An equipment supplier to fire services needs a small folding quadcopter that crews can carry in the vehicle and send up to look over a fire or a roof. The supplier adds its own ground station, training and repairs. It will take 100 aircraft a year, so crews and its workshop must be able to change worn or broken parts easily.

One person in gloves makes the aircraft ready and changes its battery, without tools and with no loose parts. It flies in smoke and light rain and lands on rough ground. The body is fire-service red with a white marking.

The day camera is given: 70 g, 12 V, 2 W, with a body 28 mm wide between its side mounting faces. The vehicle's chargers are for 14.8 V lithium packs.

The maker is a small equipment firm with its own machining, sheet-metal work, printing, plastics forming and assembly. Outside suppliers offer moulding, casting, forging, composites, rubber, springs, electronics and surface treatment.

| Need | Target or limit |
|---|---|
| Span over turning rotors | 1.25 m at most |
| Stowed space, standing on the vehicle's floor, battery fitted | 250 x 250 mm, 500 mm high |
| Take-off mass with day camera | 2.5 kg at most |
| Camera payload | up to 0.3 kg |
| Hover endurance with day camera | 0.34 h (20 min) |
| Mean power in hover | 175 W |
| Camera view | level to straight down |
| Wind | 40 km/h |
| Control and video range | 1 km |
| Level landing without damage | 1 m/s |
| Time from stowed to ready | 1 minute |
| Build cost, without ground station | 2,500 euros |

**Design reasoning**

Endurance and stowage pull against each other, so I start with them. Four lithium-polymer cells of 4.8 Ah in series hold 4.8 x 14.8 = 71 Wh. At 175 W that lasts 24 minutes to empty, so 0.34 h uses 84 % of the pack.

My mass estimate is 1.9 kg. I size hover at 5.1 N a rotor, which carries 2.08 kg, because mass tends to grow. Ideal hover power falls as rotor diameter rises. Rotors of 300 mm would stow easily, but they need about 441/300 = 1.47 times the power of 441 mm ones. That is some 257 W, and the pack is empty in 17 minutes. I take 441 mm. The hubs then stand 666 mm apart on the diagonal and 471 mm along each side, which leaves 30 mm between neighbouring discs and a span of 1,106 mm.

**Four long arms in a narrow locker**

From hinge to pod end an arm measures 264 + 23.5 = 287.5 mm. Folded level, it cannot lie along a 250 mm side. Folded down from a hinge 122 mm above the ground, it would hit the ground. Plug-in arms would be loose parts with motor current through wet contacts. So the arms fold upward, with the blades laid back along them. The stowed aircraft is about 231 x 197 x 410 mm, including the battery's finger hook.

Each arm is a bought carbon tube, 14 mm outside and 12 mm inside. Strength is no issue: full thrust of 11.7 N gives 2.7 N m at the root's mouth and 22 MPa in the plain tube, where unidirectional carbon bears several hundred. The pin holes lie at its sides, where lift hardly stresses them. Stiffness decides. With about 0.17 kg at its end the tube alone would swing near 63 Hz, and I expect about 50 Hz with the hinge. Hover turns at 34 Hz. An aluminium tube of the same size scales that by the root of 70/120, to 38 Hz, too near hover. Carbon still leaves full throttle, 52 Hz, close to the arm's own frequency. Trimming every rotor on its own motor lessens the shaking but leaves the resonance, so this stays open: a stiffer tube or hinge must lift the arm well clear of 52 Hz, or the flight board must cap the speed below the arm's frequency.

**A hinge without play**

Full thrust puts 11.7 x 0.264 = 3.1 N m on the hinge. A plain locking pin needs clearance, and 0.05 mm of it at 16 mm radius becomes 0.8 mm at the rotor. Instead, a sprung latch with a 5 degree self-locking nose wedges a heel on the arm root against two hardened stop pins. The latch acts 15.8 mm from the pivot, so it carries about 195 N as a strut.

Three disc springs squeeze the hinge through flanged acetal bushes and give about 0.33 N m of friction. The level arm's weight gives 0.44 N m. A raised arm therefore stays put above roughly 41 degrees, and a lower one sinks into its latch. An arm left unlatched lifts at (0.44 + 0.33)/0.264 = 2.9 N, before the aircraft can leave the ground, so the pilot sees the mistake. A turning rotor that swings up can cut someone, so the motors must not start until switches show every arm down and latched. A switch on the latch alone won't do: with its arm up, the latch swings 4 degrees past its latched place and would still read as closed. Each hinge therefore needs a second switch at the arm's heel, and the places, wires and seals of both have to be worked out. The model that follows still lacks these switches and the plugs that the pods need for repair, which both hold up its release.

Root, latch and clevis are milled from 7075 aluminium. Die-casting tools make no sense for 400 of each a year, and the bores have to line up anyway. The clevises stand between two laser-cut 6061 plates, 42 mm apart, which take the arm's moment as a pair of 74 N forces. The battery well ties the plates together in shear.

**Rotors and their heat**

Each rotor needs an estimated 0.14 N m at 2,050 rpm in hover and 0.33 N m at 3,100 rpm. A direct-drive motor of 290 rpm per volt gives 0.033 N m per ampere, so 10.5 A covers the peak after losses. No reducer is needed. The motor hangs under a milled, grooved 6061 carrier, which also cools the speed controller. At 4.6 A and 0.35 ohm the winding loses 7.4 W, and at full throttle 39 W. Whether the vented pod sheds that isn't shown; winding and controller temperatures have to be measured before release.

The hardened 4 mm shaft runs in the motor's two 684 bearings. A 1.5 mm spring pin joins it to the hub and sees 0.33/0.004 = 83 N per shear plane from torque, against about 790 N. Each 13 g blade pulls with about 150 N on a 4 mm shoulder screw. Blades are bought in balanced pairs.

**Body, legs and battery**

The cost aim settles the shell. Injection moulds for two large halves would be spread over 100 sets a year and take too much of 2,500 euros. I form the halves from ASA sheet on simple tools, with a 1.5 mm wall and 1.2 degrees of draft on the flats, and rout the openings. The white band and chin cover are formed the same way. Pods, battery case and well, and the small holders are printed in ASA, which needs no tool and allows shelves and pockets inside.

The legs are 6 mm bars of 7075, splayed 33 degrees. One yields at 503 MPa x 21.2 mm³ = 10.7 N m, or 258 N of upright load on its 41 mm lever. Bending elastically, the four absorb about 1.26 J. A 2.08 kg aircraft landing at 1 m/s brings 1.04 J. A leg simply unscrews, with pliers to break its thread lock.

The battery drops in from above onto a keyed blade connector and a sprung bolt locks it. A hook 13 mm off the shell would take only a bare fingertip. In a fire glove about 4 mm thick, a 16 mm finger measures 16 + 2 x 4 = 24 mm, so the hook stands 28 mm off. The locker still has 19 mm to spare. An ejector pushes with 25 N against 4 N of pack and 10 N of plug, so the freed pack rises 6.5 mm.

**Camera and wiring**

The camera sits in a ball on two bearings, balanced on its tilt axis. A bought 0.18 N m servo drives it through 36 and 50 teeth, giving 0.25 N m. A 0.3 kg payload 10 mm off balance needs 0.03 N m. Four soft dampers keep most rotor vibration out of the picture.

Two power leads and a signal pair run up behind each hinge with slack for the fold, through a sleeved hole in the root and along the tube. The two aerials hang under the lower plate, which is their ground plane, inside the plastic belly.

Assembly starts at the lower plate: clevises and leg sockets, then finished arms, battery well, power board, upper deck, camera and shells. Hubs and blades go on after the motors have been tested. For service, four screws free a pod and one screw and nut free a blade. The motors and speed controllers are soldered in, so changing one is workshop work.

**Against the brief**

- Span: met, 1,106 mm.
- Stowed space: met, 231 x 197 x 410 mm.
- Mass: met on the estimate of 1.9 kg, and still inside at the 2.08 kg I size for; to be weighed.
- Payload: to be tested. Full thrust of 47 N easily carries 2.31 x 9.81 = 23 N, but 0.23 kg more than the day camera lowers the mount by 0.23 x 9.81/1.6 = 1.4 mm on average, out of an estimated 2.2 mm above the belly. A heavy camera may knock in gusts. So a heavier camera comes with its own four dampers, twice as stiff at 0.8 N/mm, which halve the drop to 0.7 mm; under the day camera they would let hover's vibration through. They aren't in the model yet.
- Endurance and hover power: to be tested. The windings take 4 x 8.7 x 4.6 = 160 W, which leaves 15 W for controllers and electronics.
- Day camera: met, it is held by its side faces, 28 mm apart, and gets 12 V.
- View: met from level to straight down. The camera also tilts 10 degrees up. A wide lens may see the front rotors at the top of a level picture, and the body too when tilted up. I have to ask the buyer for the lens angle and work out how much of the picture must be cropped.
- Wind: to be tested. At 40 km/h the pressure is 74 Pa, so about 0.04 m² of frontal area gives 3 N of drag, against 47 N of full thrust.
- Range: to be tested.
- Smoke and light rain: to be tested. Pods drain, but the arm notches are open and the hinges have no seals. This is the design's weakest point in weather. A wet board could drop the aircraft on someone, so all circuit boards get a protective coating, with their contacts and the barometer masked, before the rain test.
- Landing: to be tested. On four feet the legs' 1.26 J covers the 1.04 J, but the heaviest camera makes it 1.16 J, which is too close on an estimated mass. The legs must grow: 7 mm bars would take 1.26 x (7/6)² = 1.7 J, with sockets and feet to match. At 1 m/s a landing on one foot will bend its leg. I therefore set the flight board's landing mode, which crews use for every touchdown, to 0.4 m/s, which with the heaviest camera, at 2.08 + 0.23 = 2.31 kg, brings 0.18 J against one leg's 0.32 J.
- Gloves, no tools, one minute: to be tested in fire gloves. The battery's hook leaves 28 mm for a gloved finger of 24 mm. Nothing comes loose except the battery.
- Easy repair: met for legs and pods. Blades come off easily, but their rotor must then be trimmed again. Missed for the motors and speed controllers, which have to be unsoldered, and for the tubes, which are bonded at both ends, so a broken one means a new arm. Motors and controllers need plugs in their leads, sealed against rain, and room for them in the pod must be worked out. Clamps could split the thin tube and would cost stiffness, so ready-bonded arms are stocked as spares.
- Chargers: met for voltage, 14.8 V. A lead that fits the pack's blade connector comes with each aircraft, its other end made to suit the vehicle's chargers. The buyer still has to name their plug, and the lead has yet to be drawn.
- Red body and white marking: met.
- Build cost: not costed; parts and labour have to be priced against the 2,500 euros before release. Formed shells, printed parts and bought tubes, blades and motors serve it.

design.py (build123d, millimetres) builds the pieces and their assembly, and ends with product, the parts list, where each made piece names the folder of its shop programs. Its other words: bodies: what moves as one, the first standing still; joins: how the copies of a body hold; joints: a tree, each at 0 in the pose drawn; stops: copies that meet at the end of a range; couples: gears, screws, belts and cables; followers: pushed along until they touch; springs: their two ends; cables: drawn only; order: each copy with the way it comes from, and how far; show: about six seconds of the product at work; yearly: how many are made in a year; spec: the ratings, loads, sizes and flows of such a product; drives: what moves each axis; tools: tool points with their payload; balances: it walks, flies, swims or balances. Part 1 of 3:

FILE: design.py
"""Folding fire-service quadcopter: four upward-folding arms, folding rotors, a top battery and a tilting camera."""
import math
from functools import cache

from build123d import *


HEADING = -45  # of the nose
RISES = (51, 46, 5, 5)
SPINS = (-49, 35, -34, 48)
BEARINGS = (45, 135, 225, 315)  # of the arms, from the nose

# Shell; heights from the seam
SEAM_Z = 99
SHELL_R, FLAT_R, SHELL_WALL = 98.5, 89.8, 1.5
SHELL_DRAFT = 1.2  # so that the flats and the rim leave the forming tool
CROWN, BELLY = (52, 3.4), (-58, 2.03)  # height and fullness
NOTCH_R, NOTCH_W, NOTCH_CORNER, NOTCH_LOW = 61.5, 17.2, 3, -8.5
LIP_R, LIP_T, LIP_H, LIP_LOW, LIP_W, LIP_BEARINGS = 96.7, 1.5, 4, -7, 52, (0, 90, 270)  # lap joint
POST_R, POST_BEARINGS, POST_D, POST_BORE, POST_FLOOR = 57.5, (77, 103, 257, 283), 10.4, 6.4, 2
LEG_HOLE, BATTERY_PLAY = 8, 1
DOUBLER_R, DOUBLER_FRONT, DOUBLER_W, DOUBLER_T = 66, -15, 96, 1.6  # under the necks between the battery and the rear notches
BAND_W, BAND_T, BAND_BACK, BAND_CORNER, BAND_GAP, BOND = 52, 1.8, -11.5, 8, 0.3, 0.05
CHIN_BACK, CHIN_LAP, SIGHT_TOP = 14, 4, -16  # the view is open to 27 degrees above the body's axis
PORT_FROM, PORT_W, PORT_CORNER = 25, BAND_W - 2 * CHIN_LAP, 6  # where the camera's ball stands in the chin
SLOT_Y, SLOT_W, SLOT_H = -30, 30, 7.5  # for the arming switch, in the flat of arm 4

# Frame plates
PLATE_T = 1.9
LOWER_TOP, UPPER_Z = 86, 128
LOWER_Z, UPPER_TOP = LOWER_TOP - PLATE_T, UPPER_Z + PLATE_T
PITCH = {2: 0.4, 2.5: 0.45, 3: 0.5, 4: 0.7, 5: 0.8, 6: 1}
CLEAR_M2, CLEAR_M25, CLEAR_M3, CLOSE_FIT_3, SINK_M3, CLINCH_HOLE = 2.4, 2.9, 3.4, 3.1, 6.8, 4.2

# Arm hinge: x outward and z up from the pivot
HINGE_R, HINGE_Z = 72, 122
DIHEDRAL, UPRIGHT = 5, 90
ROOT_SEAT, ROOT_PLAY, ROOT_R, ROOT_L = 16, 0.04, 11, 36
ROOT_FLARE = [(5, 13.8), (14, 11), (ROOT_L, 7.9)]
PIVOT_D, PIVOT_L = 5, 30
BUSH_D, FLANGE_D, FLANGE_T, FLANGE_EDGE, CHEEK_T = 7, 14, 0.6, 0.35, 5.1
BUSH_SEAT, BUSH_BORE, BUSH_L, PIVOT_HOLE, LEAD_IN = 7.08, 5.11, 4.8, 5.03, 0.3
SHIM_T, WASHER_T = 0.5, 1  # under the pivot nut, which sets the friction
DISCS, DISC_T, DISC_FREE, DISC_FITTED = 3, 0.4, 0.7, 0.5  # in series, so that wear takes little of their 195 N
ROOT_W, GAP = ROOT_SEAT - ROOT_PLAY, ROOT_SEAT + 2 * FLANGE_T
CLEVIS_W = GAP + 2 * CHEEK_T
CLEVIS_BACK, CLEVIS_FRONT, CLEVIS_RELIEF, CLEVIS_BASE = -15, 16, 0.6, LOWER_TOP - HINGE_Z
CLEVIS_STEP, STEP_Z, CLEVIS_TOP = -8, UPPER_Z - HINGE_Z, 20.3
CLEVIS_FLOOR, LEDGE_Z, CHANNEL_W = -31, -22.5, 11.6
BASE_HOLES = [(x, y) for x in (-11.7, 12.5) for y in (-11.2, 11.2)]
DECK_HOLES = [(-12, y) for y in (-11.2, 11.2)]
FLAT_HOLES = [(y, -16) for y in (-11.2, 11.2)]
BASE_TAP, DECK_TAP, FLAT_TAP = (2.5, 7.6, 9), (2.5, 5.6, 7), (2, 5.4, 6.5)  # thread, its depth, depth drilled
OPEN_BACK, OPEN_CORNER = 10, 3.5
PLUNGER_AT, PLUNGER_L, PLUNGER_STROKE, PLUNGER_BALL, PLUNGER_SET = (-4.7, 17.5), 7, 0.4, 1.5, 8.1
DIMPLE_D = 1.2  # a 90 degree cone
DOWEL_D, DOWEL_HOLE, STOP_L, STOP_R, STOP_ANGLE = 3, 3.03, 10, 13.6, -141  # pins are bonded in, which leaves no hoop stress and seals the bore
LATCH_AT, LATCH_NOSE, LATCH_W, LATCH_PIN_L, LATCH_TRAVEL = (8, -26.5), (-4, -17), 11.4, 26, 14
WEDGE, LATCH_RESERVE, NOSE_ARC = 5, 4, 11  # degrees: the nose's self-locking wedge, the swing left to take up wear, the nose's width
TAIL_T, TAIL_END, TAIL_Z = 3, 27, CLEVIS_FLOOR + 0.55
TAB_FROM, TAB_TO, TAB_W, TAB_H, TAB_SCREW_X = 19, 29.5, 14.2, 5.5, 24
SPRING_D, SPRING_WIRE, SPRING_COILS, SPRING_FREE, SPRING_L = 4, 0.6, 8, 13.5, 10.8  # 3.7 N at the tab, 6 N to free the arm
SPRING_X, SPRING_Z, SPRING_POCKET = 1, -34, 4.5
LATCH_POCKET = 5.5  # wider than the pocket in the clevis, since it swings across the spring as the latch opens
WIREWAY_D, WIREWAY_ANGLE, CHAMBER_FROM, SLEEVE_FROM, SLEEVE_L = 6.35, 27, 6, 8, 16

# Arm and pod: x along the arm, from the pivot for the arm and from the rotor shaft for the pod
ARM_L = 264
TUBE_D, TUBE_BORE, TUBE_FROM, TUBE_TO, SOCKET_D = 14, 12, 15, 217, 14.1
CROSS_D, CROSS_L, CROSS_HOLE, ROOT_PIN_X, CARRIER_PIN_X = 2, 16, 2.03, 20, -53  # pins that square the rotor to the hinge and back up the bond
POD_WALL, POD_FLOOR, POD_RIM, POD_EDGE, POD_PLAY = 1.4, 2.4, 9, 0.8, 0.3
POD_ROWS = [  # z, then the centre and radius of the narrow end, and the radius round the shaft
    (POD_RIM, -59, 10, 23.5), (0, -59, 10, 23.3), (-9, -58.5, 10.2, 23), (-18, -55, 10.8, 22.4),
    (-26, -48.5, 11.3, 20.8), (-31.5, -42, 10.8, 18.8), (-35, -34, 8, 15.5)]
POD_SCREW_AT, POD_SEAT_Y = (-51, -13.5), 6.5
BOSSES, BOSS_D, BOSS_H, BOSS_PILOT, BOSS_SINK = [(-20.5, -14.5), (-20.5, 14.5)], 5.4, 7.5, 1.7, 3.8  # two screws from above
VENT_AT, VENT_L, VENT_W = (-31, -14.5), 12, 3
VENT_RIM = 6  # the wall is doubled so far round each vent and up to the shelves
CARRIER_TOP, CARRIER_UNDER, CARRIER_R, CARRIER_END, CARRIER_NECK = 9.5, 6.5, 21.8, -69, -59
BLOCK_W, BLOCK_TO, LUG_L, LUG_W, LUG_Z, LEAD_HOLE = 17.2, -45.5, 8, 8, -17, 11
GROOVE_W, GROOVE_DEEP, GROOVE_PITCH, GROOVES = 2, 1.5, 4, 9
MOTOR_Z, MOTOR_BASE_D, MOTOR_PCD, SHAFT_HOLE = 5, 33, 25, 12
BELL_D, BELL_BORE, MOTOR_H, STATOR_D, STACK = 40, 3.98, 24, 35, 8
SHAFT_D, SHAFT_LOW, SHAFT_TOP, SHAFT_EDGE, SHAFT_FLAT, FLAT_FROM = 4, -21.5, 30, 0.7, 0.5, 25
CLIP_TOP, CLIP_T, CLIP_GROOVE_D, CLIP_GROOVE_W = MOTOR_Z - MOTOR_H, 0.6, 3.2, 0.7  # DIN 6799 clip under the bell, which takes the lift
COLLAR_D, COLLAR_H, COLLAR_SCREW_Z, COLLAR_EDGE, NOSE_D, NOSE_H, SHAFT_FIT = 10, 6, 3.5, 0.4, 5.5, 1, 4.03
ESC_X, ESC_L, ESC_W, ESC_H, ESC_BOARD, PAD_T, PAD_FITTED = -32, 20, 22, 5, 3, 1.2, 1
CRADLE_W, CRADLE_T, CRADLE_PLAY = 2.5, 1.3, 0.3  # shelves in the pod that press the controller onto its pad

# Rotor
BLADE_Z, BLADE_PIVOT, BLADE_FOLD = 21, 18.5, (-107, 107)
HUB_D, HUB_TOP, HUB_EDGE, HUB_SCREW_Z = 16, 33, 0.8, 27.5
HUB_FLOOR_D, REAMER_SHORT, HUB_PIN_D, HUB_PIN_L = 3.8, 0.5, 1.5, 14  # the hub sits on the shaft's end; the cross pin takes lift and torque
FORK_W, FORK_H, FORK_GAP, FORK_FLOOR = 11, 8.2, 4.05, 12.3
BLADE_ROOT_T, BLADE_HOLE, BLADE_LAND = 3, 6, 0.7
BLADE_PIN_D, BLADE_PIN_L, BLADE_STUD, BLADE_PIN_HOLE = 4, 8, 6, 4.03  # the plain shoulder runs through both tines
EYE_SEAT, EYE_BORE, EYE_BUSH_L, EYE_FLANGE_D, EYE_FLANGE_T = 6.08, 4.12, 1.4, 10, 0.5  # a bush in each side of the blade's eye; pressed in, it closes to 4.04
BLADE_ROWS = [  # from the pivot; y of the leading and trailing edge; their heights; thickness; camber
    (2, 4, -4, 0, 0, 2.7, 0), (8, 4.4, -4.4, 0, 0, 2.9, 0), (15, 10, -9, 2.8, -2.5, 2.8, 0.3), (22, 12, -19.5, 4.8, -6.5, 2.6, 1.2),
    (32, 11.6, -28.5, 5.6, -8.8, 2.4, 2), (44, 11, -33.5, 6, -8.8, 2.2, 2.4), (62, 10.2, -34, 6.2, -7.3, 2, 2.4),
    (100, 9, -27.5, 6.2, -4, 1.8, 2), (150, 7.5, -19.5, 6, 0, 1.5, 1.4), (188, 6, -12.5, 5.7, 2.5, 1.3, 0.8),
    (198, 4.5, -10.3, 5.4, 3.1, 1.2, 0.6), (202, 0.5, -6.5, 5, 3.8, 1.1, 0.2)]

# Legs: measured up the leg from the centre of the foot
FOOT_R, FOOT_D, FOOT_L, SPLAY = 104.5, 9, 11, 33
LEG_D, LEG_L = 6, 76
PILOT_D, PILOT_L, LEG_M, LEG_STUD = 5.97, 6, 5, 7  # the pilot takes the bending off the thread
LEG_RELIEF, LEG_NECK, LEG_CHAMFER, LEG_TAP = 1.5, 3.8, 0.5, (LEG_M, 14.3, 16)
LEG_SHOULDER = LEG_L + PILOT_L
LEG_BLOCK_W, WING_L, WING_HEEL, WING_W, WING_T = 9, 6.6, 13, 29, 3.5  # stronger than the leg, which is screwed in and easily changed

# Battery; heights from the floor
BATTERY_X, BATTERY_L, BATTERY_W, BATTERY_CORNER = -50.5, 53, 54, 5
CASE_LOW, CASE_TOP, CASE_WALL, CASE_FLOOR, CASE_RIB = 69, 149, 1.3, 1.5, 2.7
CELL_L, CELL_T, CELL_H, CELL_Z, DIVIDER_T = 48, 11, 76, 75, 2.4  # the three foam pads give way as the cells swell by a tenth
CELL_LEDGE, GUARD_L, TAB_L = 3.3, 40, 2  # under the cells' ends; their protection board and tabs
CELL_PAD_L, CELL_PAD_W, CELL_PAD_T, CELL_PAD_FITTED = 7, 44, 2, 1.4  # foam strips that press the cells onto the case's ledges and spare their tabs
CAP_LEDGES = (-66, -35)  # inner edges of the cap's two ledges for those strips, beside the windows
CASE_VENTS = [(-64.5, -23.8), (-64.5, 23.8)]  # let the gas of a failing cell out
PLUG_X, PLUG_L, PLUG_W, PLUG_H, PLUG_PITCH, SOCKET_H, SOCKET_CUP = -34, 8, 22, 7, 7.2, 5.5, 3  # 60 A blade connector
CONTACTS, CONTACT_L, CONTACT_T, CONTACT_H, FUNNEL = (-7.5, -3.5, 2.5, 7.5), 4, 0.8, 4.5, 0.6  # uneven, as a key
GUARD_Z = CASE_LOW + CASE_FLOOR
PLUG_Z = GUARD_Z - PLUG_H
SOCKET_LOW = PLUG_Z - SOCKET_H
EJECTOR_X, EJECTOR_D, EJECTOR_BORE, EJECTOR_H, EJECTOR_TOP, EJECTOR_TRAVEL = -47, 11, 9.4, 11.5, 1.2, 6.5  # lifts the freed pack off its plug
BRIM_D, BRIM_T, EJECTOR_PLAY, EJECTOR_PIN_L = 13, 1.5, 0.5, 20  # the brim keeps the ejector in its cup
LIFT_D, LIFT_WIRE, LIFT_COILS, LIFT_FREE, LIFT_L = 9, 1, 6, 19.5, 10.8  # its spring: 25 N against the pack's 4 N and the plug's 10 N
WELL_PLAY, WELL_WALL, WELL_TOP, WELL_FLOOR, FLOOR_RIB_H = 0.3, 1.3, 137, 2, 9
WELL_HOLES, WELL_LUG_T = [(x, y) for x in (-17, -84) for y in (-16, 16)], 3.5
BRACE_HOLES = [(x, side * y) for x, y in ((-21.7, 30.2), (-82.5, 8)) for side in (-1, 1)]  # the well ties both plates together in shear
BRACE_D, BRACE_H, BRACE_PILOT = 6.5, 10, 2.3
RIB_T, RIB_SPAN, RIB_DEEP = 2, 10, (3.8, 7)  # a pair at each lug, in front and behind
CATCH_AT, CATCH_W, CATCH_SLOT, CATCH_H, CATCH_BITE, CATCH_TRAVEL, CATCH_PIN_L = (-90.8, 94.8), 8, 9, 7.6, 1.7, 3, 14
CATCH_PLAY, CATCH_WIRE, CATCH_FREE = 0.4, 0.5, 13  # over the sill; wire and free length of its spring
HOOK_OUT, HOOK_T, HOOK_DEEP, HOOK_LIP = 36, 3.5, 16, 1.5  # room for a gloved finger between hook and belly
HUMP_W, HUMP_FRONT, HUMP_DEEP, HUMP_EDGE, HUMP_WALL = 62, -21.5, 20, 9, 1.4
HUMP = [(-12, 47.5), (-21, 53.9), (-34, 58.1), (-57, 60.5), (-79, 57.4), (-95, 46), (-103, 30), (-104, 16), (-100, 4), (-96, -3)]  # from the seam
RECESS_X, RECESS_CROWN, RECESS_R, RECESS_ARC, RECESS_W = -56.5, 59.5, 85, 29, 42
PANE_T, PANE_ARC, PANE_W, PANE_Y, PANE_LEAN, PANE_LEDGE = 1, 19.5, 16, 9.5, 3, 1.5

# Camera
CAMERA_AT, BALL_R, BALL_HALF, BALL_WALL, LENS_D = (45, 64), 26, 17.5, 1.5, 18
CORE_HALF, CAMERA_HOLES, LEAD_ANGLE, TILT = 14, [(-9, 0), (9, 0)], 140, (-10, 90)
AXLE_D, AXLE_L, AXLE_STUD, AXLE_HOLE = 4, 14, 5, 4.1  # the shoulder seats on the camera's metal body
MODULE, WHEEL_TEETH, PINION_TEETH, GEAR_T, BACKLASH, PINION_BORE = 0.8, 50, 36, 3, 0.1, 4.7
GEAR_CENTRES, MESH_RISE = MODULE * (WHEEL_TEETH + PINION_TEETH) / 2, 360 / WHEEL_TEETH
SERVO_X = CAMERA_AT[0] - GEAR_CENTRES * math.cos(math.radians(MESH_RISE))
SERVO_Z = CAMERA_AT[1] + GEAR_CENTRES * math.sin(math.radians(MESH_RISE))
SERVO_L, SERVO_W, SERVO_EARS, SERVO_EAR_T, SERVO_UP, SERVO_DOWN, SERVO_AXIS = 22.8, 12.2, 32.3, 2.5, 6.8, 15.9, 6.1
SERVO_HOLES, SERVO_COLLAR, SPLINE_D, SPLINE_TOP = (-19.2, 8.6), 4, 4.8, 13.8
PINION_SOCKET, PINION_PLAY = 2, 0.5
SERVO_Y = BALL_HALF + PINION_PLAY + PINION_SOCKET - SPLINE_TOP
YOKE_IN, YOKE_OUT, YOKE_WALL, YOKE_BACK, YOKE_LOW, SERVO_WALL = 23, CORE_HALF + AXLE_L - 0.1, 2, -8.5, 58, 6
SERVO_WALL_LOW = SERVO_Z - 21.5
BEARING_SEAT, BEARING_W = 9.03, 4
# Hollow ball dampers: the camera rides at 17 Hz and the flight board at 20 Hz, well under the rotors' 34 to 103 Hz
DAMPER_D, DAMPER_H, DAMPER_FLANGE, DAMPER_NECK, DAMPER_BARB, DAMPER_HEAD = 10, 10, 7, 3.2, 4.6, 2
YOKE_TOP = LOWER_Z - DAMPER_H
YOKE_HOLES = [(x, y) for x in (-2, 66) for y in (-34, 34)]  # the cross bars stay clear of the belly as the dampers stretch

# Electronics
BOARD_T, BOARD_CORNER, BOARD_HOLE, STANDOFF_H = 1.6, 3, 3.2, 8
POWER_L, POWER_W = 36, 94
POWER_HOLES = [(x, y) for x in (-13, 13) for y in (-28, 28)]
INLET_X, OUTLET_Y, VIDEO_LEAD_Y = -13, 39, 17
OUTLET_L, OUTLET_W, OUTLET_H, OUTLET_NOSE, OUTLET_PITCH, MOTOR_PLUG_L, SOLDER_CUP = 8.1, 10.2, 5.2, 6, 5, 9.5, 3  # XT30
CORE_PITCH, WIRE_ENTRY, HEADER_H = 1.25, 2.1, 4.2  # JST GH plugs, lying and standing
FLIGHT_X, FLIGHT_SIZE = 18, 54
FLIGHT_HOLES = [(x, y) for x in (-22.5, 22.5) for y in (-22.5, 22.5)]  # M3 on the usual 45 mm square
SIGNAL_X, SERVO_HEADER, RADIO_HEADER = 13, (6, -14), (16, -5)  # from the middle of the flight board
GPS_X, GPS_SIZE = 30, 38
GPS_HOLES = [(x, y) for x in (-15.25, 15.25) for y in (-15.25, 15.25)]  # M3 on the usual 30.5 mm square
VIDEO_X, VIDEO_H, RADIO_X, RADIO_H, RADIO_HOLES = 67, 14, 81, 7, [(0, -13), (0, 13)]
AERIALS, AERIAL_D, AERIAL_L, AERIAL_M, AERIAL_FOOT, AERIAL_HOLE = [(0, -53), (0, 53)], 8, 28, 6, 6.5, 6.2  # under the frame, in the plastic belly
SWITCH_AT, SWITCH_TRAVEL = (76.5, -34, 102.8), 4  # outward, across and up at arm 4
SWITCH_L, SWITCH_W, SWITCH_H, SWITCH_PITCH, LEVER_L, LEVER_W, LEVER_H = 12.7, 6.9, 8, 4.7, 4, 3, 4
KNOB_FLANGE_L, KNOB_FLANGE_T = 7, 2.7
HOLDER_FRONT, HOLDER_HOLES = 84.5, [(79.5, -21), (79.5, -31)]

CLEAR = 200  # reach of a cut that goes right through
UP, DOWN = (Align.CENTER, Align.CENTER, Align.MIN), (Align.CENTER, Align.CENTER, Align.MAX)


def turned(point, angle):
    c, s = math.cos(math.radians(angle)), math.sin(math.radians(angle))
    return point[0] * c - point[1] * s, point[0] * s + point[1] * c


def shifted(points, x):
    return [(x + px, py) for px, py in points]


def slab(x, y, z, mode=Mode.ADD):
    """A box between two values on each axis."""
    with Locations((sum(x) / 2, sum(y) / 2, sum(z) / 2)):
        Box(abs(x[1] - x[0]), abs(y[1] - y[0]), abs(z[1] - z[0]), mode=mode)


def both(half):
    return -half, half


def drilled(places, d, depth):
    """Blind holes that end in the drill's point, each down the z axis of its place."""
    point = d / 2 / math.tan(math.radians(59))
    with Locations(*places):
        Cylinder(d / 2, depth, align=DOWN, mode=Mode.SUBTRACT)
        with Locations((0, 0, -depth)):
            Cone(0, d / 2, point, align=DOWN, mode=Mode.SUBTRACT)


def tapped(places, d, thread, depth):
    drilled(places, d - PITCH[d], depth)
    with Locations(*places):
        Cylinder(d / 2, thread, align=DOWN, mode=Mode.SUBTRACT)


def corners_near(sketch, *points):
    return [sketch.vertices().sort_by_distance((*p, 0))[0] for p in points]


# ---------------------------------------------------------------- shell

@cache
def dome(form, out):
    """The upper or lower half of the body with its four flats, grown by out."""
    height, power = form
    lean, points = math.tan(math.radians(SHELL_DRAFT)), [(SHELL_R + out, 0)]
    for k in range(1, 14):
        c, s = turned((1, 0), 90 * k / 14)
        size = (c ** power + s ** power) ** (-1 / power)
        normal = Vector(c ** (power - 1) / SHELL_R, s ** (power - 1) / height).normalized()
        z = height * s * size
        points.append(((SHELL_R - lean * abs(z)) * c * size + out * normal.X, z + out * normal.Y))
    points.append((0, height + math.copysign(1, height) * out))
    with BuildPart() as half:
        with BuildSketch(Plane.XZ):
            with BuildLine():
                Spline(*points, tangents=((-lean, math.copysign(1, height)), (-1, 0)))
                Polyline(points[-1], (0, 0), points[0])
            make_face()
        revolve(axis=Axis.Z)
        with BuildSketch():
            Rectangle(2 * (FLAT_R + out), 2 * (FLAT_R + out), rotation=BEARINGS[0])
        extrude(amount=1.2 * height, taper=SHELL_DRAFT, mode=Mode.INTERSECT)
    return half.part


def battery_plan(out):
    with BuildSketch() as plan:
        with Locations((BATTERY_X, 0)):
            RectangleRounded(BATTERY_L + 2 * out, BATTERY_W + 2 * out, BATTERY_CORNER + out)
    return plan.sketch


POSTS = [turned((POST_R, 0), bearing) for bearing in POST_BEARINGS]
LEG = Pos(FOOT_R, 0, FOOT_D / 2) * Rot(0, -SPLAY, 0)  # z runs up the leg


def notch_plan(out):
    with BuildSketch() as plan:
        with PolarLocations(NOTCH_R + CLEAR / 2, 4, BEARINGS[0]):
            RectangleRounded(CLEAR + 2 * out, NOTCH_W + 2 * out, NOTCH_CORNER + out)
    return plan.sketch


def make_upper_shell():
    with BuildPart() as shell:
        add(dome(CROWN, 0))
        add(dome(CROWN, -SHELL_WALL), mode=Mode.SUBTRACT)
        extrude(notch_plan(0), CLEAR, mode=Mode.SUBTRACT)
        for bearing in BEARINGS:
            with Locations(Rot(0, 0, bearing)):
                with Locations(*[(FLAT_R, y, HINGE_Z + z - SEAM_Z) for y, z in FLAT_HOLES]):
                    Cylinder(CLEAR_M2 / 2, 4 * SHELL_WALL, rotation=(0, 90, 0), mode=Mode.SUBTRACT)
        with Locations(Rot(0, 0, BEARINGS[3])):
            slab((HINGE_R, CLEAR), (SLOT_Y - SLOT_W / 2, SLOT_Y + SLOT_W / 2), both(SLOT_H), Mode.SUBTRACT)
        extrude(battery_plan(BATTERY_PLAY), CLEAR, mode=Mode.SUBTRACT)
    return shell.part


def make_shell_doubler():
    with BuildPart() as doubler:
        with BuildSketch():
            Circle(DOUBLER_R)
            with Locations((DOUBLER_FRONT - CLEAR / 2, 0)):
                RectangleRounded(CLEAR, DOUBLER_W, 12, mode=Mode.INTERSECT)
            add(battery_plan(BATTERY_PLAY + 0.2), mode=Mode.SUBTRACT)
            add(notch_plan(0.2), mode=Mode.SUBTRACT)
        extrude(amount=CLEAR)
        add(dome(CROWN, -SHELL_WALL - BOND), mode=Mode.INTERSECT)
        add(dome(CROWN, -SHELL_WALL - BOND - DOUBLER_T), mode=Mode.SUBTRACT)
    return doubler.part


def make_lower_shell():
    with BuildPart() as shell:
        add(dome(BELLY, 0))
        add(dome(BELLY, -SHELL_WALL), mode=Mode.SUBTRACT)
        with Locations(*POSTS):
            Cylinder(POST_BORE / 2, CLEAR, mode=Mode.SUBTRACT)
        for bearing in BEARINGS:
            with Locations(Rot(0, 0, bearing)):
                slab((HINGE_R, CLEAR), both(NOTCH_W / 2), (NOTCH_LOW, CLEAR), Mode.SUBTRACT)
            with Locations(Pos(0, 0, -SEAM_Z) * Rot(0, 0, bearing) * LEG):
                Cylinder(LEG_HOLE / 2, LEG_L, align=UP, mode=Mode.SUBTRACT)
        slab((-CLEAR, CATCH_AT[0]), both(CATCH_SLOT / 2), (NOTCH_LOW, CLEAR), Mode.SUBTRACT)
        with BuildSketch(Plane.XY.offset(SIGHT_TOP + CHIN_LAP / 2)):  # for the camera
            with Locations((CHIN_BACK + CHIN_LAP + CLEAR / 2, 0)):
                RectangleRounded(CLEAR, PORT_W, BAND_CORNER)
        extrude(amount=-CLEAR, mode=Mode.SUBTRACT)
    return shell.part


def make_belly_post():
    top = LOWER_Z - SEAM_Z
    with BuildPart() as post:
        with Locations((POST_R, 0, top)):
            Cylinder(POST_D / 2, CLEAR, align=DOWN)
            Hole(CLEAR_M3 / 2)
        with Locations((POST_R, 0, top - POST_FLOOR)):
            Cylinder(POST_BORE / 2, CLEAR, align=DOWN, mode=Mode.SUBTRACT)
        add(dome(BELLY, -SHELL_WALL - BOND), mode=Mode.INTERSECT)
    return post.part


def make_lap_strip():
    with BuildPart() as lap:
        with BuildSketch(Plane.XZ):
            Polygon((LIP_R, -0.3), (LIP_R, LIP_H - 0.6), (LIP_R - 0.3, LIP_H), (LIP_R - LIP_T, LIP_H), (LIP_R - LIP_T - 0.3, LIP_LOW),
                    (SHELL_R, LIP_LOW), (SHELL_R, -0.3), align=None)
        revolve(axis=Axis.Z)
        slab((0, CLEAR), both(LIP_W / 2), both(CLEAR), Mode.INTERSECT)
        add(dome(BELLY, 5) - dome(BELLY, -SHELL_WALL - BOND), mode=Mode.SUBTRACT)
    return lap.part


def strip(form, back):
    """A raised cover on the shell, from back over the nose."""
    with BuildPart() as cover:
        add(dome(form, BOND + BAND_T))
        with BuildSketch():
            with Locations((back + CLEAR / 2, 0)):
                RectangleRounded(CLEAR, BAND_W, BAND_CORNER)
        extrude(amount=CLEAR, both=True, mode=Mode.INTERSECT)
        add(dome(form, BOND), mode=Mode.SUBTRACT)
        slab(both(CLEAR), both(CLEAR), both(BAND_GAP / 2), Mode.SUBTRACT)
    return cover.part


def make_band():
    with BuildPart() as band:
        add(strip(CROWN, BAND_BACK))
    return band.part


def make_chin_cover():
    with BuildPart() as chin:
        add(strip(BELLY, CHIN_BACK))
        with BuildSketch(Plane.XY.offset(SIGHT_TOP)):
            with Locations((PORT_FROM + CLEAR / 2, 0)):
                RectangleRounded(CLEAR, PORT_W, PORT_CORNER)
        extrude(amount=-CLEAR, mode=Mode.SUBTRACT)
    return chin.part


# ---------------------------------------------------------------- frame

def at_arms(holes):
    """Holes of the clevises, as they lie in a frame plate."""
    return [turned((HINGE_R + x, y), bearing) for bearing in BEARINGS for x, y in holes]


def across(arm, r, half):
    """The two corners of a plate's tongue at that arm."""
    return [turned((r, y), BEARINGS[arm]) for y in both(half)]


def make_lower_plate():
    tongue = (HINGE_R + CLEVIS_FRONT - 0.5, CLEVIS_W / 2 + 0.8)
    side = [(91, 18), (79, 40), *across(0, *tongue), (36, 56.5), (18, 62), (-18, 62), (-36, 56.5), *across(1, *tongue), (-80, 40), (-90, 20)]
    other = [(x, -y) for x, y in side]
    other[4:5] = [turned(p, BEARINGS[3]) for p in ((85.5, -36), (74, -38))]  # lug for the switch holder
    with BuildPart() as plate:
        with BuildSketch() as plan:
            Polygon(*side, *other[::-1], align=None)
            fillet(plan.vertices(), 2)
            add(battery_plan(WELL_PLAY + WELL_WALL + 0.3), mode=Mode.SUBTRACT)
            with Locations((CAMERA_AT[0] - 13, 0)):  # for the camera, its gears and its lead
                RectangleRounded(70, 47, 6, mode=Mode.SUBTRACT)
            with Locations((INLET_X, 0)):
                SlotOverall(PLUG_PITCH + 10, 10, rotation=90, mode=Mode.SUBTRACT)
            with Locations(*[(0, y) for y in both(42.5)]):
                SlotOverall(56, 8, mode=Mode.SUBTRACT)
            with Locations(*[turned((HINGE_R + 0.5, 0), bearing) for bearing in BEARINGS]):
                Circle(8.5, mode=Mode.SUBTRACT)
            for holes, d in ((at_arms(BASE_HOLES) + shifted(RADIO_HOLES, RADIO_X), CLEAR_M25), (YOKE_HOLES, DAMPER_NECK),
                             (POSTS + WELL_HOLES + POWER_HOLES, CLINCH_HOLE), (AERIALS, AERIAL_HOLE),
                             ([turned(p, BEARINGS[3]) for p in HOLDER_HOLES], CLEAR_M2)):
                with Locations(*holes):
                    Circle(d / 2, mode=Mode.SUBTRACT)
        extrude(amount=PLATE_T)
    return plate.part


def make_upper_plate():
    tongue = (HINGE_R + CLEVIS_STEP - 0.2, CLEVIS_W / 2 + 1.3)
    side = [(80, 19), (58, 23), turned((50, -tongue[1]), BEARINGS[0]), *across(0, *tongue), (18, 39), (-18, 39), *across(1, *tongue), (-80, 34), (-87, 20)]
    with BuildPart() as plate:
        with BuildSketch() as plan:
            Polygon(*side, *[(x, -y) for x, y in side[::-1]], align=None)
            fillet(plan.vertices(), 1.5)
            add(battery_plan(WELL_PLAY + WELL_WALL + 0.3), mode=Mode.SUBTRACT)
            with PolarLocations(HINGE_R, 4, BEARINGS[0]):
                Rectangle(2 * ROOT_R, GAP, mode=Mode.SUBTRACT)  # its shoulders stop the upright arm
                SlotOverall(48, 9, mode=Mode.SUBTRACT)  # for the leads
            with Locations((GPS_X, 0)):
                RectangleRounded(40, 20, 4, mode=Mode.SUBTRACT)
            with Locations((-6, 0)):
                RectangleRounded(24, 34, 4, mode=Mode.SUBTRACT)
            with Locations(*[(FLIGHT_X - 2, y) for y in both(27)]):
                SlotOverall(30, 12, mode=Mode.SUBTRACT)
            for holes, d in ((at_arms(DECK_HOLES) + shifted(RADIO_HOLES, VIDEO_X), CLEAR_M25), (shifted(FLIGHT_HOLES, FLIGHT_X), DAMPER_NECK),
                             (shifted(GPS_HOLES, GPS_X), CLINCH_HOLE), (BRACE_HOLES, CLOSE_FIT_3)):
                with Locations(*holes):
                    Circle(d / 2, mode=Mode.SUBTRACT)
        extrude(amount=PLATE_T)
    return plate.part


# ---------------------------------------------------------------- arm hinge

STOP_AT = turned((STOP_R, 0), STOP_ANGLE)
STRUT_ANGLE = math.degrees(math.atan2(LATCH_NOSE[1] - LATCH_AT[1], LATCH_NOSE[0] - LATCH_AT[0]))
STRUT_L = math.dist(LATCH_AT, LATCH_NOSE)
WEDGE_SLOPE = math.tan(math.radians(WEDGE))
DIMPLE_AT = turned(PLUNGER_AT, -UPRIGHT)


def on_strut(along, aside):
    """A point measured from the latch's pin toward its nose, and aside from the pivot of the arm."""
    x, z = turned((along, aside), STRUT_ANGLE)
    return LATCH_AT[0] + x, LATCH_AT[1] + z


def make_clevis():
    with BuildPart() as clevis:
        with BuildSketch(Plane.XZ) as cheek:
            Polygon((CLEVIS_BACK, CLEVIS_BASE), (CLEVIS_FRONT - CLEVIS_RELIEF, CLEVIS_BASE), (CLEVIS_FRONT, SEAM_Z - HINGE_Z), (CLEVIS_FRONT, -12), (7.5, 2),
                    (-0.5, CLEVIS_TOP), (CLEVIS_STEP, CLEVIS_TOP), (CLEVIS_STEP, STEP_Z), (CLEVIS_BACK, STEP_Z), align=None)
            fillet([v for v in cheek.vertices() if v.Y > STEP_Z or v.X > 0 and v.Y > FLAT_HOLES[0][1]], 2)
            with BuildSketch(mode=Mode.SUBTRACT) as window:
                Polygon((-8.5, -30), (3.5, -30), (3.5, -23), (7.5, -19), (7.5, -13), (3.5, -7), (-6.5, -7), (-8.5, -15), align=None)
                fillet(window.vertices(), 3)
        extrude(amount=CLEVIS_W / 2, both=True)
        slab(both(CLEAR), both(GAP / 2), (LEDGE_Z, CLEAR), Mode.SUBTRACT)
        slab(both(CLEAR), both(CHANNEL_W / 2), (CLEVIS_FLOOR, CLEAR), Mode.SUBTRACT)
        with BuildSketch():  # open behind the latch
            with Locations((CLEVIS_BACK, 0)):
                RectangleRounded(2 * OPEN_BACK, GAP, OPEN_CORNER)
        extrude(amount=CLEAR, both=True, mode=Mode.SUBTRACT)
        with BuildSketch(Plane.XZ):
            Circle(BUSH_D / 2)
            with Locations(LATCH_AT, STOP_AT):
                Circle(DOWEL_HOLE / 2)
            with Locations(PLUNGER_AT):
                Circle(3 / 2)
        extrude(amount=CLEAR, both=True, mode=Mode.SUBTRACT)
        with Locations((SPRING_X, 0, SPRING_Z)):
            Cylinder(SPRING_POCKET / 2, CLEVIS_FLOOR - SPRING_Z, align=UP, mode=Mode.SUBTRACT)
        tapped([Pos(x, y, CLEVIS_BASE) * Rot(180, 0, 0) for x, y in BASE_HOLES], *BASE_TAP)
        tapped([Pos(x, y, STEP_Z) for x, y in DECK_HOLES], *DECK_TAP)
        tapped([Pos(CLEVIS_FRONT, y, z) * Rot(0, 90, 0) for y, z in FLAT_HOLES], *FLAT_TAP)
    return clevis.part


def flanged_bush(seat, bore, length, flange_d, flange_t):
    with BuildPart() as bush:
        Cylinder(flange_d / 2, flange_t, align=DOWN)
        Cylinder(seat / 2, length, align=UP)
        chamfer(bush.edges().group_by(Axis.Z)[-1], LEAD_IN)
        chamfer(bush.edges().group_by(Axis.Z)[0], FLANGE_EDGE)
        Hole(bore / 2)
    return bush.part


def make_hinge_bush():
    return flanged_bush(BUSH_SEAT, BUSH_BORE, BUSH_L, FLANGE_D, FLANGE_T)


def root_outline():
    """The root from the side: its eye, and the heel that lies between the latch and the stop pins."""
    tooth = [on_strut(STRUT_L + WEDGE_SLOPE * aside, aside) for aside in (-9, 1.5)]
    back = [turned((r, DOWEL_D / 2), STOP_ANGLE) for r in (STOP_R + 2, ROOT_R - 2)]
    heel = [turned(p, -DIHEDRAL) for p in (*tooth, turned((18.6, 0), -118), *back)]
    with BuildSketch() as outline:
        Circle(ROOT_R)
        Polygon((0, -ROOT_R), (ROOT_L, -ROOT_R), (ROOT_L, ROOT_R), (0, ROOT_R), align=None)
        Polygon(*heel[::-1], align=None)
        fillet(corners_near(outline, heel[0], heel[-1]), 2.1)
    return outline.sketch


WIREWAY = Pos(TUBE_FROM, 0, 0) * Rot(0, WIREWAY_ANGLE - 90, 0)  # z runs from the socket's floor out of the eye's back


def make_arm_root():
    with BuildPart() as root:
        extrude(Plane.XZ * root_outline(), ROOT_W / 2, both=True)
        with BuildSketch():
            Polygon(*ROOT_FLARE, (ROOT_L, 2 * ROOT_R), (ROOT_FLARE[0][0], 2 * ROOT_R), align=None)
            Polygon((CHAMBER_FROM, 0), (ROOT_L, 0), (ROOT_L, SOCKET_D / 2 + LEAD_IN), (ROOT_L - LEAD_IN, SOCKET_D / 2), (TUBE_FROM, SOCKET_D / 2),
                    (TUBE_FROM, TUBE_BORE / 2), (CHAMBER_FROM, TUBE_BORE / 2), align=None)
        revolve(axis=Axis.X, mode=Mode.SUBTRACT)
        for x, d in ((0, PIVOT_HOLE), (ROOT_PIN_X, CROSS_HOLE)):
            with Locations((x, 0, 0)):
                Cylinder(d / 2, CLEAR, rotation=(90, 0, 0), mode=Mode.SUBTRACT)
        with Locations(WIREWAY * Pos(0, 0, -2)):
            Cylinder(WIREWAY_D / 2, ROOT_L, align=UP, mode=Mode.SUBTRACT)
        with Locations(*[Pos(DIMPLE_AT[0], side * ROOT_W / 2, DIMPLE_AT[1]) * Rot(-90 * side, 0, 0) for side in both(1)]):
            Cone(0, DIMPLE_D / 2, DIMPLE_D / 2, align=DOWN, mode=Mode.SUBTRACT)
    return root.part


BELLY_AT = (-3.2, -28.3)  # of the latch: it meets the floor when the nose is clear


def make_arm_latch():
    """Its nose is an arc about a point beside the pin, so that the spring wedges the heel against the stop pins."""
    top, off_centre = TAIL_Z + TAIL_T, WEDGE_SLOPE * STRUT_L
    arc = [turned((STRUT_L, -off_centre), swing) for swing in (-NOSE_ARC / 2, 0, NOSE_ARC / 2)]
    nose = [on_strut(along, off_centre + aside) for along, aside in arc]
    with BuildPart() as latch:
        with BuildSketch(Plane.XZ) as side:
            with BuildLine():
                ThreePointArc(*nose)
                Polyline(nose[-1], BELLY_AT, (3.5, BELLY_AT[1]), (6, CLEVIS_FLOOR + 0.9), (10, CLEVIS_FLOOR + 0.9), (13, TAIL_Z),
                         (TAIL_END, TAIL_Z), (TAIL_END, top), (15, top), (10.5, -23), nose[0])
            make_face()
            fillet(corners_near(side, (15, top), (3.5, BELLY_AT[1])), 2)
            with Locations(LATCH_AT):  # reamed, since play on the pin comes off the wedge's reserve
                Circle(DOWEL_HOLE / 2, mode=Mode.SUBTRACT)
        extrude(amount=LATCH_W / 2, both=True)
        with Locations((SPRING_X, 0, SPRING_Z + SPRING_L)):
            Cylinder(LATCH_POCKET / 2, SPRING_L, align=DOWN, mode=Mode.SUBTRACT)
        with Locations((TAB_SCREW_X, 0, top)):
            Cylinder(2.5 / 2, TAIL_T, align=DOWN, mode=Mode.SUBTRACT)
    return latch.part


def make_latch_tab():
    with BuildPart() as tab:
        slab((TAB_FROM, TAB_TO), both(TAB_W / 2), (0, TAB_H))
        fillet(tab.edges().filter_by(Axis.Z).group_by(Axis.X)[-1], 2)
        slab((0, TAIL_END + 0.2), both(LATCH_W / 2 + 0.15), (0, TAIL_T), Mode.SUBTRACT)
        with Locations((TAB_SCREW_X, 0)):
            Hole(CLEAR_M25 / 2)
    return tab.part


def make_latch_spring():
    return ring(SPRING_D, SPRING_D - 2 * SPRING_WIRE, SPRING_L)


# ---------------------------------------------------------------- legs

def make_leg():
    with BuildPart() as leg:
        Cylinder(LEG_D / 2, LEG_L - 1, align=UP)
        Cylinder(PILOT_D / 2, LEG_SHOULDER, align=UP)
        Cylinder(LEG_M / 2, LEG_SHOULDER + LEG_STUD, align=UP)
        chamfer(leg.edges().group_by(Axis.Z)[0] + leg.edges().group_by(Axis.Z)[-1], LEG_CHAMFER)
        with Locations((0, 0, LEG_SHOULDER)):
            add(ring(LEG_D, LEG_NECK, LEG_RELIEF), mode=Mode.SUBTRACT)  # thread relief
    return leg.part


SOCKET_AT = (HINGE_R + BASE_HOLES[0][0], 0, LOWER_Z)
SOCKET_MOUTH = Pos(*SOCKET_AT).inverse() * LEG * Pos(0, 0, LEG_L) * Rot(180, 0, 0)  # z runs down the leg


def make_leg_socket():
    outer, inner = [(SOCKET_MOUTH * Pos(x, 0, 0)).position for x in (LEG_BLOCK_W / 2, -LEG_BLOCK_W / 2)]
    back = inner.X + (inner.Z + WING_T) * math.tan(math.radians(SPLAY))
    with BuildPart() as socket:
        with BuildSketch(Plane.XZ):
            Polygon((back, 0), (back, -WING_T), (inner.X, inner.Z), (outer.X, outer.Z), (outer.X, 0), align=None)
        extrude(amount=LEG_BLOCK_W / 2, both=True)
        with BuildSketch() as wings:
            with Locations((-WING_L / 2, 0)):
                Rectangle(WING_L / 2 + WING_HEEL, WING_W, align=(Align.MIN, Align.CENTER))
            fillet(wings.vertices(), 3)
            with Locations((back, 0)):
                Rectangle(-back, LEG_BLOCK_W, align=(Align.MIN, Align.CENTER))
            fillet(corners_near(wings, *[(-WING_L / 2, y) for y in both(LEG_BLOCK_W / 2)]), 3)
            with Locations(*[(0, y) for _, y in BASE_HOLES[:2]]):
                Circle(CLEAR_M25 / 2, mode=Mode.SUBTRACT)
        extrude(amount=-WING_T)
        tapped([SOCKET_MOUTH], *LEG_TAP)
        with Locations(SOCKET_MOUTH):
            Cylinder(LEG_D / 2, PILOT_L, align=DOWN, mode=Mode.SUBTRACT)
            Cone(LEG_D / 2, LEG_D / 2 + LEAD_IN, LEAD_IN, align=DOWN, mode=Mode.SUBTRACT)
    return socket.part


def make_foot():
    with BuildPart() as foot:
        Sphere(FOOT_D / 2)
        Cone(FOOT_D / 2 - 0.1, LEG_D / 2 + 0.8, FOOT_L, align=UP)
        Cylinder(LEG_D / 2, FOOT_L, align=UP, mode=Mode.SUBTRACT)
    return foot.part


# ---------------------------------------------------------------- pod

def teardrop(z, x, small, large):
    lean = math.degrees(math.asin((large - small) / -x))
    a, b = turned((0, large), lean), shifted([turned((0, small), lean)], x)[0]
    with BuildSketch(Plane.XY.offset(z)) as drop:
        with BuildLine():
            ThreePointArc((a[0], -a[1]), (large, 0), a)
            Line(a, b)
            ThreePointArc(b, (x - small, 0), (b[0], -b[1]))
            Line((b[0], -b[1]), (a[0], -a[1]))
        make_face()
    return drop.sketch


def pod_body(wall):
    lifts, extra = (0, 0, 0.1, 0.3, 0.45, 0.7, 1), (1, 1, 1, 1, 0.95, 0.8, 0.6)  # the wall follows the turn into the floor
    with BuildPart() as body:
        loft([teardrop(z + wall * lift, x, small - wall * k, large - wall * k) for (z, x, small, large), lift, k in zip(POD_ROWS, lifts, extra)])
    return body.part


ESC_TOP = CARRIER_UNDER - PAD_FITTED


def cradle():
    """Two shelves under the edges of the speed controller's board, with a fence round them and a slope below."""
    edge, seat, wall = ESC_W / 2 - CRADLE_W, ESC_TOP - ESC_BOARD, POD_ROWS[0][3]
    fence = seat + BOARD_T + 0.6
    with BuildPart() as shelves:
        with BuildSketch(Plane.YZ.offset(ESC_X)):
            Polygon((edge, fence), (edge, seat - CRADLE_T), (wall, seat - CRADLE_T + edge - wall), (wall, fence), align=None)
            mirror(about=Plane.YZ)
        extrude(amount=ESC_L / 2 + CRADLE_PLAY + CRADLE_T, both=True)
        with Locations((ESC_X, 0, seat)):
            Box(ESC_L + 2 * CRADLE_PLAY, ESC_W + 2 * CRADLE_PLAY, ESC_H, align=UP, mode=Mode.SUBTRACT)
    return shelves.part


def make_pod():
    _, end, small, large = POD_ROWS[0]
    x, z = POD_SCREW_AT
    with BuildPart() as inside:
        with BuildSketch(Plane.XZ):
            with Locations((VENT_AT[0], VENT_AT[1] - VENT_W / 2 - VENT_RIM)):
                RectangleRounded(VENT_L + 2 * VENT_RIM, POD_RIM - VENT_AT[1], 3, align=(Align.CENTER, Align.MIN))
        extrude(amount=large, both=True)
        add(pod_body(2 * POD_WALL), mode=Mode.SUBTRACT)
        extrude(teardrop(CARRIER_UNDER, end, small - 0.7, large - 0.7), -2)  # ledge under the carrier
        extrude(teardrop(CARRIER_UNDER, end, small - 2.4, large - 2.4), -2, mode=Mode.SUBTRACT)
        with Locations((x, 0, z)):
            Cylinder(4, 4 * small, rotation=(90, 0, 0))
        slab(both(CLEAR), both(LUG_W / 2 + 0.1), (z - 5, z + 5), Mode.SUBTRACT)
        with BuildSketch(Plane.XY.offset(CARRIER_UNDER)):
            with Locations(*[(bx, by + math.copysign(2, by)) for bx, by in BOSSES]):
                SlotCenterToCenter(4, BOSS_D, rotation=90)
        extrude(amount=-BOSS_H)
        add(cradle())
        slab(both(CLEAR), both(CLEAR), (-CLEAR, POD_ROWS[-1][0] + POD_FLOOR))
        add(pod_body(POD_WALL / 3), mode=Mode.INTERSECT)
    with BuildPart() as pod:
        add(pod_body(0))
        fillet(pod.faces().sort_by(Axis.Z)[-1].edges(), POD_EDGE)
        add(pod_body(POD_WALL), mode=Mode.SUBTRACT)
        add(inside.part)
        slab((-CLEAR, CARRIER_NECK + 1), both(CLEAR), (-BLOCK_W / 2 - POD_PLAY, CLEAR), Mode.SUBTRACT)
        slab((-CLEAR, BLOCK_TO), both(BLOCK_W / 2 + POD_PLAY), (-BLOCK_W / 2 - POD_PLAY, CLEAR), Mode.SUBTRACT)
        with Locations(*[(bx, by, CARRIER_UNDER) for bx, by in BOSSES]):
            Hole(BOSS_PILOT / 2, BOSS_H + 0.5)
        with Locations(*[Pos(x, side * POD_SEAT_Y, z) * Rot(-90 * side, 0, 0) for side in both(1)]):
            Cylinder(2.6, small, align=UP, mode=Mode.SUBTRACT)
            Cylinder(CLEAR_M25 / 2, small, mode=Mode.SUBTRACT)
        with BuildSketch(Plane.XZ):
            with Locations(VENT_AT):
                SlotOverall(VENT_L, VENT_W)
        extrude(amount=CLEAR, both=True, mode=Mode.SUBTRACT)
        with BuildSketch(Plane.XY.offset(POD_ROWS[-2][0])):  # vents that drain
            with GridLocations(6, 0, 4, 1):
                SlotOverall(VENT_L, VENT_W, rotation=90)
        extrude(amount=-CLEAR, mode=Mode.SUBTRACT)
    return pod.part


MOTOR_HOLES = [turned((MOTOR_PCD / 2, 0), 45 + 90 * k) for k in range(4)]  # M3 on the usual 25 mm circle


def carrier_plan():
    neck = (CARRIER_NECK, BLOCK_W / 2)
    angle = math.degrees(math.atan2(neck[1], neck[0]) - math.acos(CARRIER_R / math.hypot(*neck)))
    touch = turned((CARRIER_R, 0), angle)
    with BuildSketch() as plan:
        with BuildLine():
            ThreePointArc((touch[0], -touch[1]), (CARRIER_R, 0), touch)
            Polyline(touch, neck, (CARRIER_END, neck[1]), (CARRIER_END, -neck[1]), (neck[0], -neck[1]), (touch[0], -touch[1]))
        make_face()
    return plan.sketch, angle


def cooling_grooves():
    """The centre line of each groove: y, and x at both ends."""
    _, angle = carrier_plan()
    nx, ny = turned((1, 0), angle)
    reach, lines = CARRIER_R - GROOVE_W / 2 - 0.9, []
    for k in range(GROOVES):
        y = (k - (GROOVES - 1) / 2) * GROOVE_PITCH
        lines.append((y, round(max((reach - abs(y) * ny) / nx, CARRIER_END + 6), 1), round(math.sqrt(reach ** 2 - y ** 2), 1)))
    return lines

def make_motor_carrier():
    x, z = POD_SCREW_AT
    with BuildPart() as carrier:
        extrude(Pos(0, 0, CARRIER_UNDER) * carrier_plan()[0], CARRIER_TOP - CARRIER_UNDER, dir=(0, 0, 1))
        slab((CARRIER_END, BLOCK_TO), both(BLOCK_W / 2), (-BLOCK_W / 2, CARRIER_UNDER))
        slab((x - LUG_L / 2, x + LUG_L / 2), both(LUG_W / 2), (LUG_Z, 0))
        with Locations((0, 0, MOTOR_Z)):
            Cylinder(MOTOR_BASE_D / 2, CARRIER_UNDER - MOTOR_Z, align=UP)
        with Locations(Pos(CARRIER_END, 0, 0) * Rot(0, -90, 0)):
            CounterBoreHole(LEAD_HOLE / 2, SOCKET_D / 2, TUBE_TO - ARM_L - CARRIER_END, BLOCK_TO - CARRIER_END)
            Cone(SOCKET_D / 2, SOCKET_D / 2 + LEAD_IN, LEAD_IN, align=DOWN, mode=Mode.SUBTRACT)
        with Locations((x, 0, z)):
            Cylinder(2.5 / 2, LUG_W, rotation=(90, 0, 0), mode=Mode.SUBTRACT)
        with Locations((CARRIER_PIN_X, 0, 0)):
            Cylinder(CROSS_HOLE / 2, BLOCK_W, rotation=(90, 0, 0), mode=Mode.SUBTRACT)
        with BuildSketch(Plane.XY.offset(CARRIER_TOP)):
            for y, start, end in cooling_grooves():
                with Locations(((start + end) / 2, y)):
                    SlotCenterToCenter(end - start, GROOVE_W)
        extrude(amount=-GROOVE_DEEP, mode=Mode.SUBTRACT)
        Hole(SHAFT_HOLE / 2)
        with Locations(*[(hx, hy, CARRIER_TOP) for hx, hy in MOTOR_HOLES]):
            CounterSinkHole(CLEAR_M3 / 2, SINK_M3 / 2, CARRIER_TOP - MOTOR_Z, 90)
        with Locations(*[(bx, by, CARRIER_TOP) for bx, by in BOSSES]):
            CounterSinkHole(CLEAR_M2 / 2, BOSS_SINK / 2, CARRIER_TOP - CARRIER_UNDER, 90)
    return carrier.part


def make_shaft_collar():
    with BuildPart() as collar:
        Cylinder(NOSE_D / 2, COLLAR_H, align=UP)  # bears on the inner ring only
        with Locations((0, 0, NOSE_H)):
            Cylinder(COLLAR_D / 2, COLLAR_H - NOSE_H, align=UP)
        chamfer(collar.edges().group_by(Axis.Z)[-1], COLLAR_EDGE)
        Hole(SHAFT_FIT / 2)
        with Locations(Pos(0, 0, COLLAR_SCREW_Z) * Rot(-90, 0, 0)):
            Cylinder(3 / 2, COLLAR_D, align=UP, mode=Mode.SUBTRACT)
    return collar.part


# ---------------------------------------------------------------- rotor

HUB_LOW = BLADE_Z - FORK_H / 2


def make_rotor_shaft():
    """Pressed into the motor's bell and clipped under it; it comes up through both bearings and the carrier."""
    with BuildPart() as shaft:
        with Locations((0, 0, SHAFT_LOW)):
            Cylinder(SHAFT_D / 2, SHAFT_TOP - SHAFT_LOW, align=UP)
        chamfer(shaft.edges().group_by(Axis.Z)[-1], SHAFT_EDGE)
        chamfer(shaft.edges().group_by(Axis.Z)[0], LEAD_IN)
        with Locations((0, 0, CLIP_TOP - CLIP_GROOVE_W)):
            add(ring(BELL_D, CLIP_GROOVE_D, CLIP_GROOVE_W), mode=Mode.SUBTRACT)
        slab(both(SHAFT_D), (SHAFT_D / 2 - SHAFT_FLAT, SHAFT_D), (FLAT_FROM, SHAFT_TOP), Mode.SUBTRACT)  # for the set screw, which takes out the play
        with Locations((0, 0, BLADE_Z)):
            Cylinder(HUB_PIN_D / 2, 2 * SHAFT_D, rotation=(90, 0, 0), mode=Mode.SUBTRACT)
    return shaft.part


def make_rotor_hub():
    with BuildPart() as hub:
        with BuildSketch(Plane.XY.offset(HUB_LOW)) as plan:
            SlotCenterToCenter(2 * BLADE_PIVOT, FORK_W)
            Circle(HUB_D / 2)
            fillet([v for v in plan.vertices() if abs(v.X) < HUB_D / 2 and abs(v.Y) > 1], 4)
            with GridLocations(2 * BLADE_PIVOT, 0, 2, 1):
                Circle(BLADE_PIN_HOLE / 2, mode=Mode.SUBTRACT)
        extrude(amount=FORK_H)
        with Locations((0, 0, HUB_LOW + FORK_H)):
            Cylinder(HUB_D / 2, HUB_TOP - HUB_LOW - FORK_H, align=UP)
        chamfer(hub.edges().group_by(Axis.Z)[-1], HUB_EDGE)
        for side in both(1):
            slab((side * FORK_FLOOR, side * CLEAR), both(CLEAR), (BLADE_Z - FORK_GAP / 2, BLADE_Z + FORK_GAP / 2), Mode.SUBTRACT)
        with Locations(Pos(0, 0, HUB_LOW) * Rot(180, 0, 0)):
            CounterBoreHole(HUB_FLOOR_D / 2, SHAFT_FIT / 2, SHAFT_TOP - HUB_LOW - REAMER_SHORT, SHAFT_TOP - HUB_LOW)
            Cone(SHAFT_FIT / 2, SHAFT_FIT / 2 + LEAD_IN, LEAD_IN, align=DOWN, mode=Mode.SUBTRACT)
        with Locations((0, 0, BLADE_Z)):
            Cylinder(HUB_PIN_D / 2, CLEAR, rotation=(90, 0, 0), mode=Mode.SUBTRACT)
        with Locations(Pos(0, 0, HUB_SCREW_Z) * Rot(-90, 0, 0)):
            Cylinder(3 / 2, HUB_D, align=UP, mode=Mode.SUBTRACT)
    return hub.part


def make_blade_bush():
    return flanged_bush(EYE_SEAT, EYE_BORE, EYE_BUSH_L, EYE_FLANGE_D, EYE_FLANGE_T)


def blade_stations(count=34):
    """Rows at close steps, on curves that pass through the given ones without overshooting."""
    rows = BLADE_ROWS
    rates = [[(v - u) / (b[0] - a[0]) for u, v in zip(a, b)] for a, b in zip(rows, rows[1:])]
    slopes = [rates[0], *([2 * p * q / (p + q) if p * q > 0 else 0 for p, q in zip(a, b)] for a, b in zip(rates, rates[1:])), rates[-1]]
    stations = []
    for i in range(count):
        f = i / (count - 1)
        x = rows[0][0] + (rows[-1][0] - rows[0][0]) * (0.2 * f + 0.4 * (1 - math.cos(math.pi * f)))
        k = max(j for j in range(len(rows) - 1) if j == 0 or rows[j][0] <= x)
        h = rows[k + 1][0] - rows[k][0]
        t = (x - rows[k][0]) / h
        stations.append([(1 + 2 * t) * (1 - t) ** 2 * a + t * (1 - t) ** 2 * h * p + t * t * (3 - 2 * t) * b + t * t * (t - 1) * h * q
                         for a, b, p, q in zip(rows[k], rows[k + 1], slopes[k], slopes[k + 1])])
    return stations


def blade_line(row, hand, side):
    """Control points of a section's back (side 1), face (-1) or camber line (0), from the leading edge."""
    x, lead, trail, high, low, thick, camber = row
    return [Vector(x, hand * (lead + (trail - lead) * u), high + (low - high) * u + camber * arch + side * (BLADE_LAND + (thick - BLADE_LAND) * belly) / 2)
            for u, arch, belly in ((0, 0, 0), (0.04, 0.7, 1.2), (0.35, 1.5, 1.3), (0.7, 1, 0.6), (1, 0, 0))]


def blade(hand):
    sections = []
    for row in blade_stations():
        back, face = blade_line(row, hand, 1), blade_line(row, hand, -1)[::-1]
        sections.append(Face(Wire([Edge.make_bezier(*back), Edge.make_line(back[-1], face[0]), Edge.make_bezier(*face), Edge.make_line(face[-1], back[0])])))
    with BuildPart() as wing:
        loft(sections)
        Cylinder(FORK_W / 2, BLADE_ROOT_T)
        Hole(BLADE_HOLE / 2)
    return wing.part


def make_anticlockwise_blade():
    return blade(1)


def make_clockwise_blade():
    return blade(-1)


# ---------------------------------------------------------------- battery

BATTERY_BACK, BATTERY_FRONT = BATTERY_X - BATTERY_L / 2, BATTERY_X + BATTERY_L / 2
WELL_BACK = BATTERY_BACK - WELL_PLAY - WELL_WALL
CATCH_TIP = BATTERY_BACK + CATCH_BITE
CELLS_X = BATTERY_FRONT - CASE_WALL - CELL_L / 2 - 0.2
CAP_LEDGE_Z = CELL_Z + CELL_H + CELL_PAD_FITTED
EJECTOR_Z, LIFT_Z = CASE_LOW - EJECTOR_H, CASE_LOW - EJECTOR_TOP - LIFT_L
EJECTOR_PIN = Pos(EJECTOR_X, 0, LIFT_Z - DOWEL_D / 2) * Rot(-90, 0, 0)  # the spring stands on it


def hump(wall):
    """The battery's hump, shrunk by wall: rounded sections that follow its line from the crown down the tail."""
    line, sections = Edge.make_spline([Vector(x, 0, z) for x, z in HUMP]), []
    for k in range(17):
        along = line % (k / 16)
        with BuildSketch(Plane(line @ (k / 16), x_dir=(0, 1, 0), z_dir=-along)) as arch:
            with Locations((0, -wall)):
                Rectangle(HUMP_W - 2 * wall, HUMP_DEEP - 0.5 * wall, align=(Align.CENTER, Align.MAX))
            fillet(arch.vertices().group_by(Axis.Y)[-1], HUMP_EDGE - wall)
        sections.append(arch.sketch)
    with BuildPart() as body:
        loft(sections)
    return body.part


def arc_strip(outer, inner, angle, width):
    """A piece of a tube about y, centred on +z."""
    with BuildPart() as arc:
        with BuildSketch(Plane.XZ):
            Circle(outer)
            Circle(inner, mode=Mode.SUBTRACT)
            Polygon((0, 0), turned((0, CLEAR), -angle / 2), turned((0, CLEAR), angle / 2), align=None, mode=Mode.INTERSECT)
        extrude(amount=width / 2, both=True)
    return arc.part


RECESS = Pos(RECESS_X, 0, RECESS_CROWN - RECESS_R)  # on the axis of its curve
PANES = [RECESS * Pos(0, y, 0) * Rot(0, PANE_LEAN, 0) for y in both(PANE_Y)]
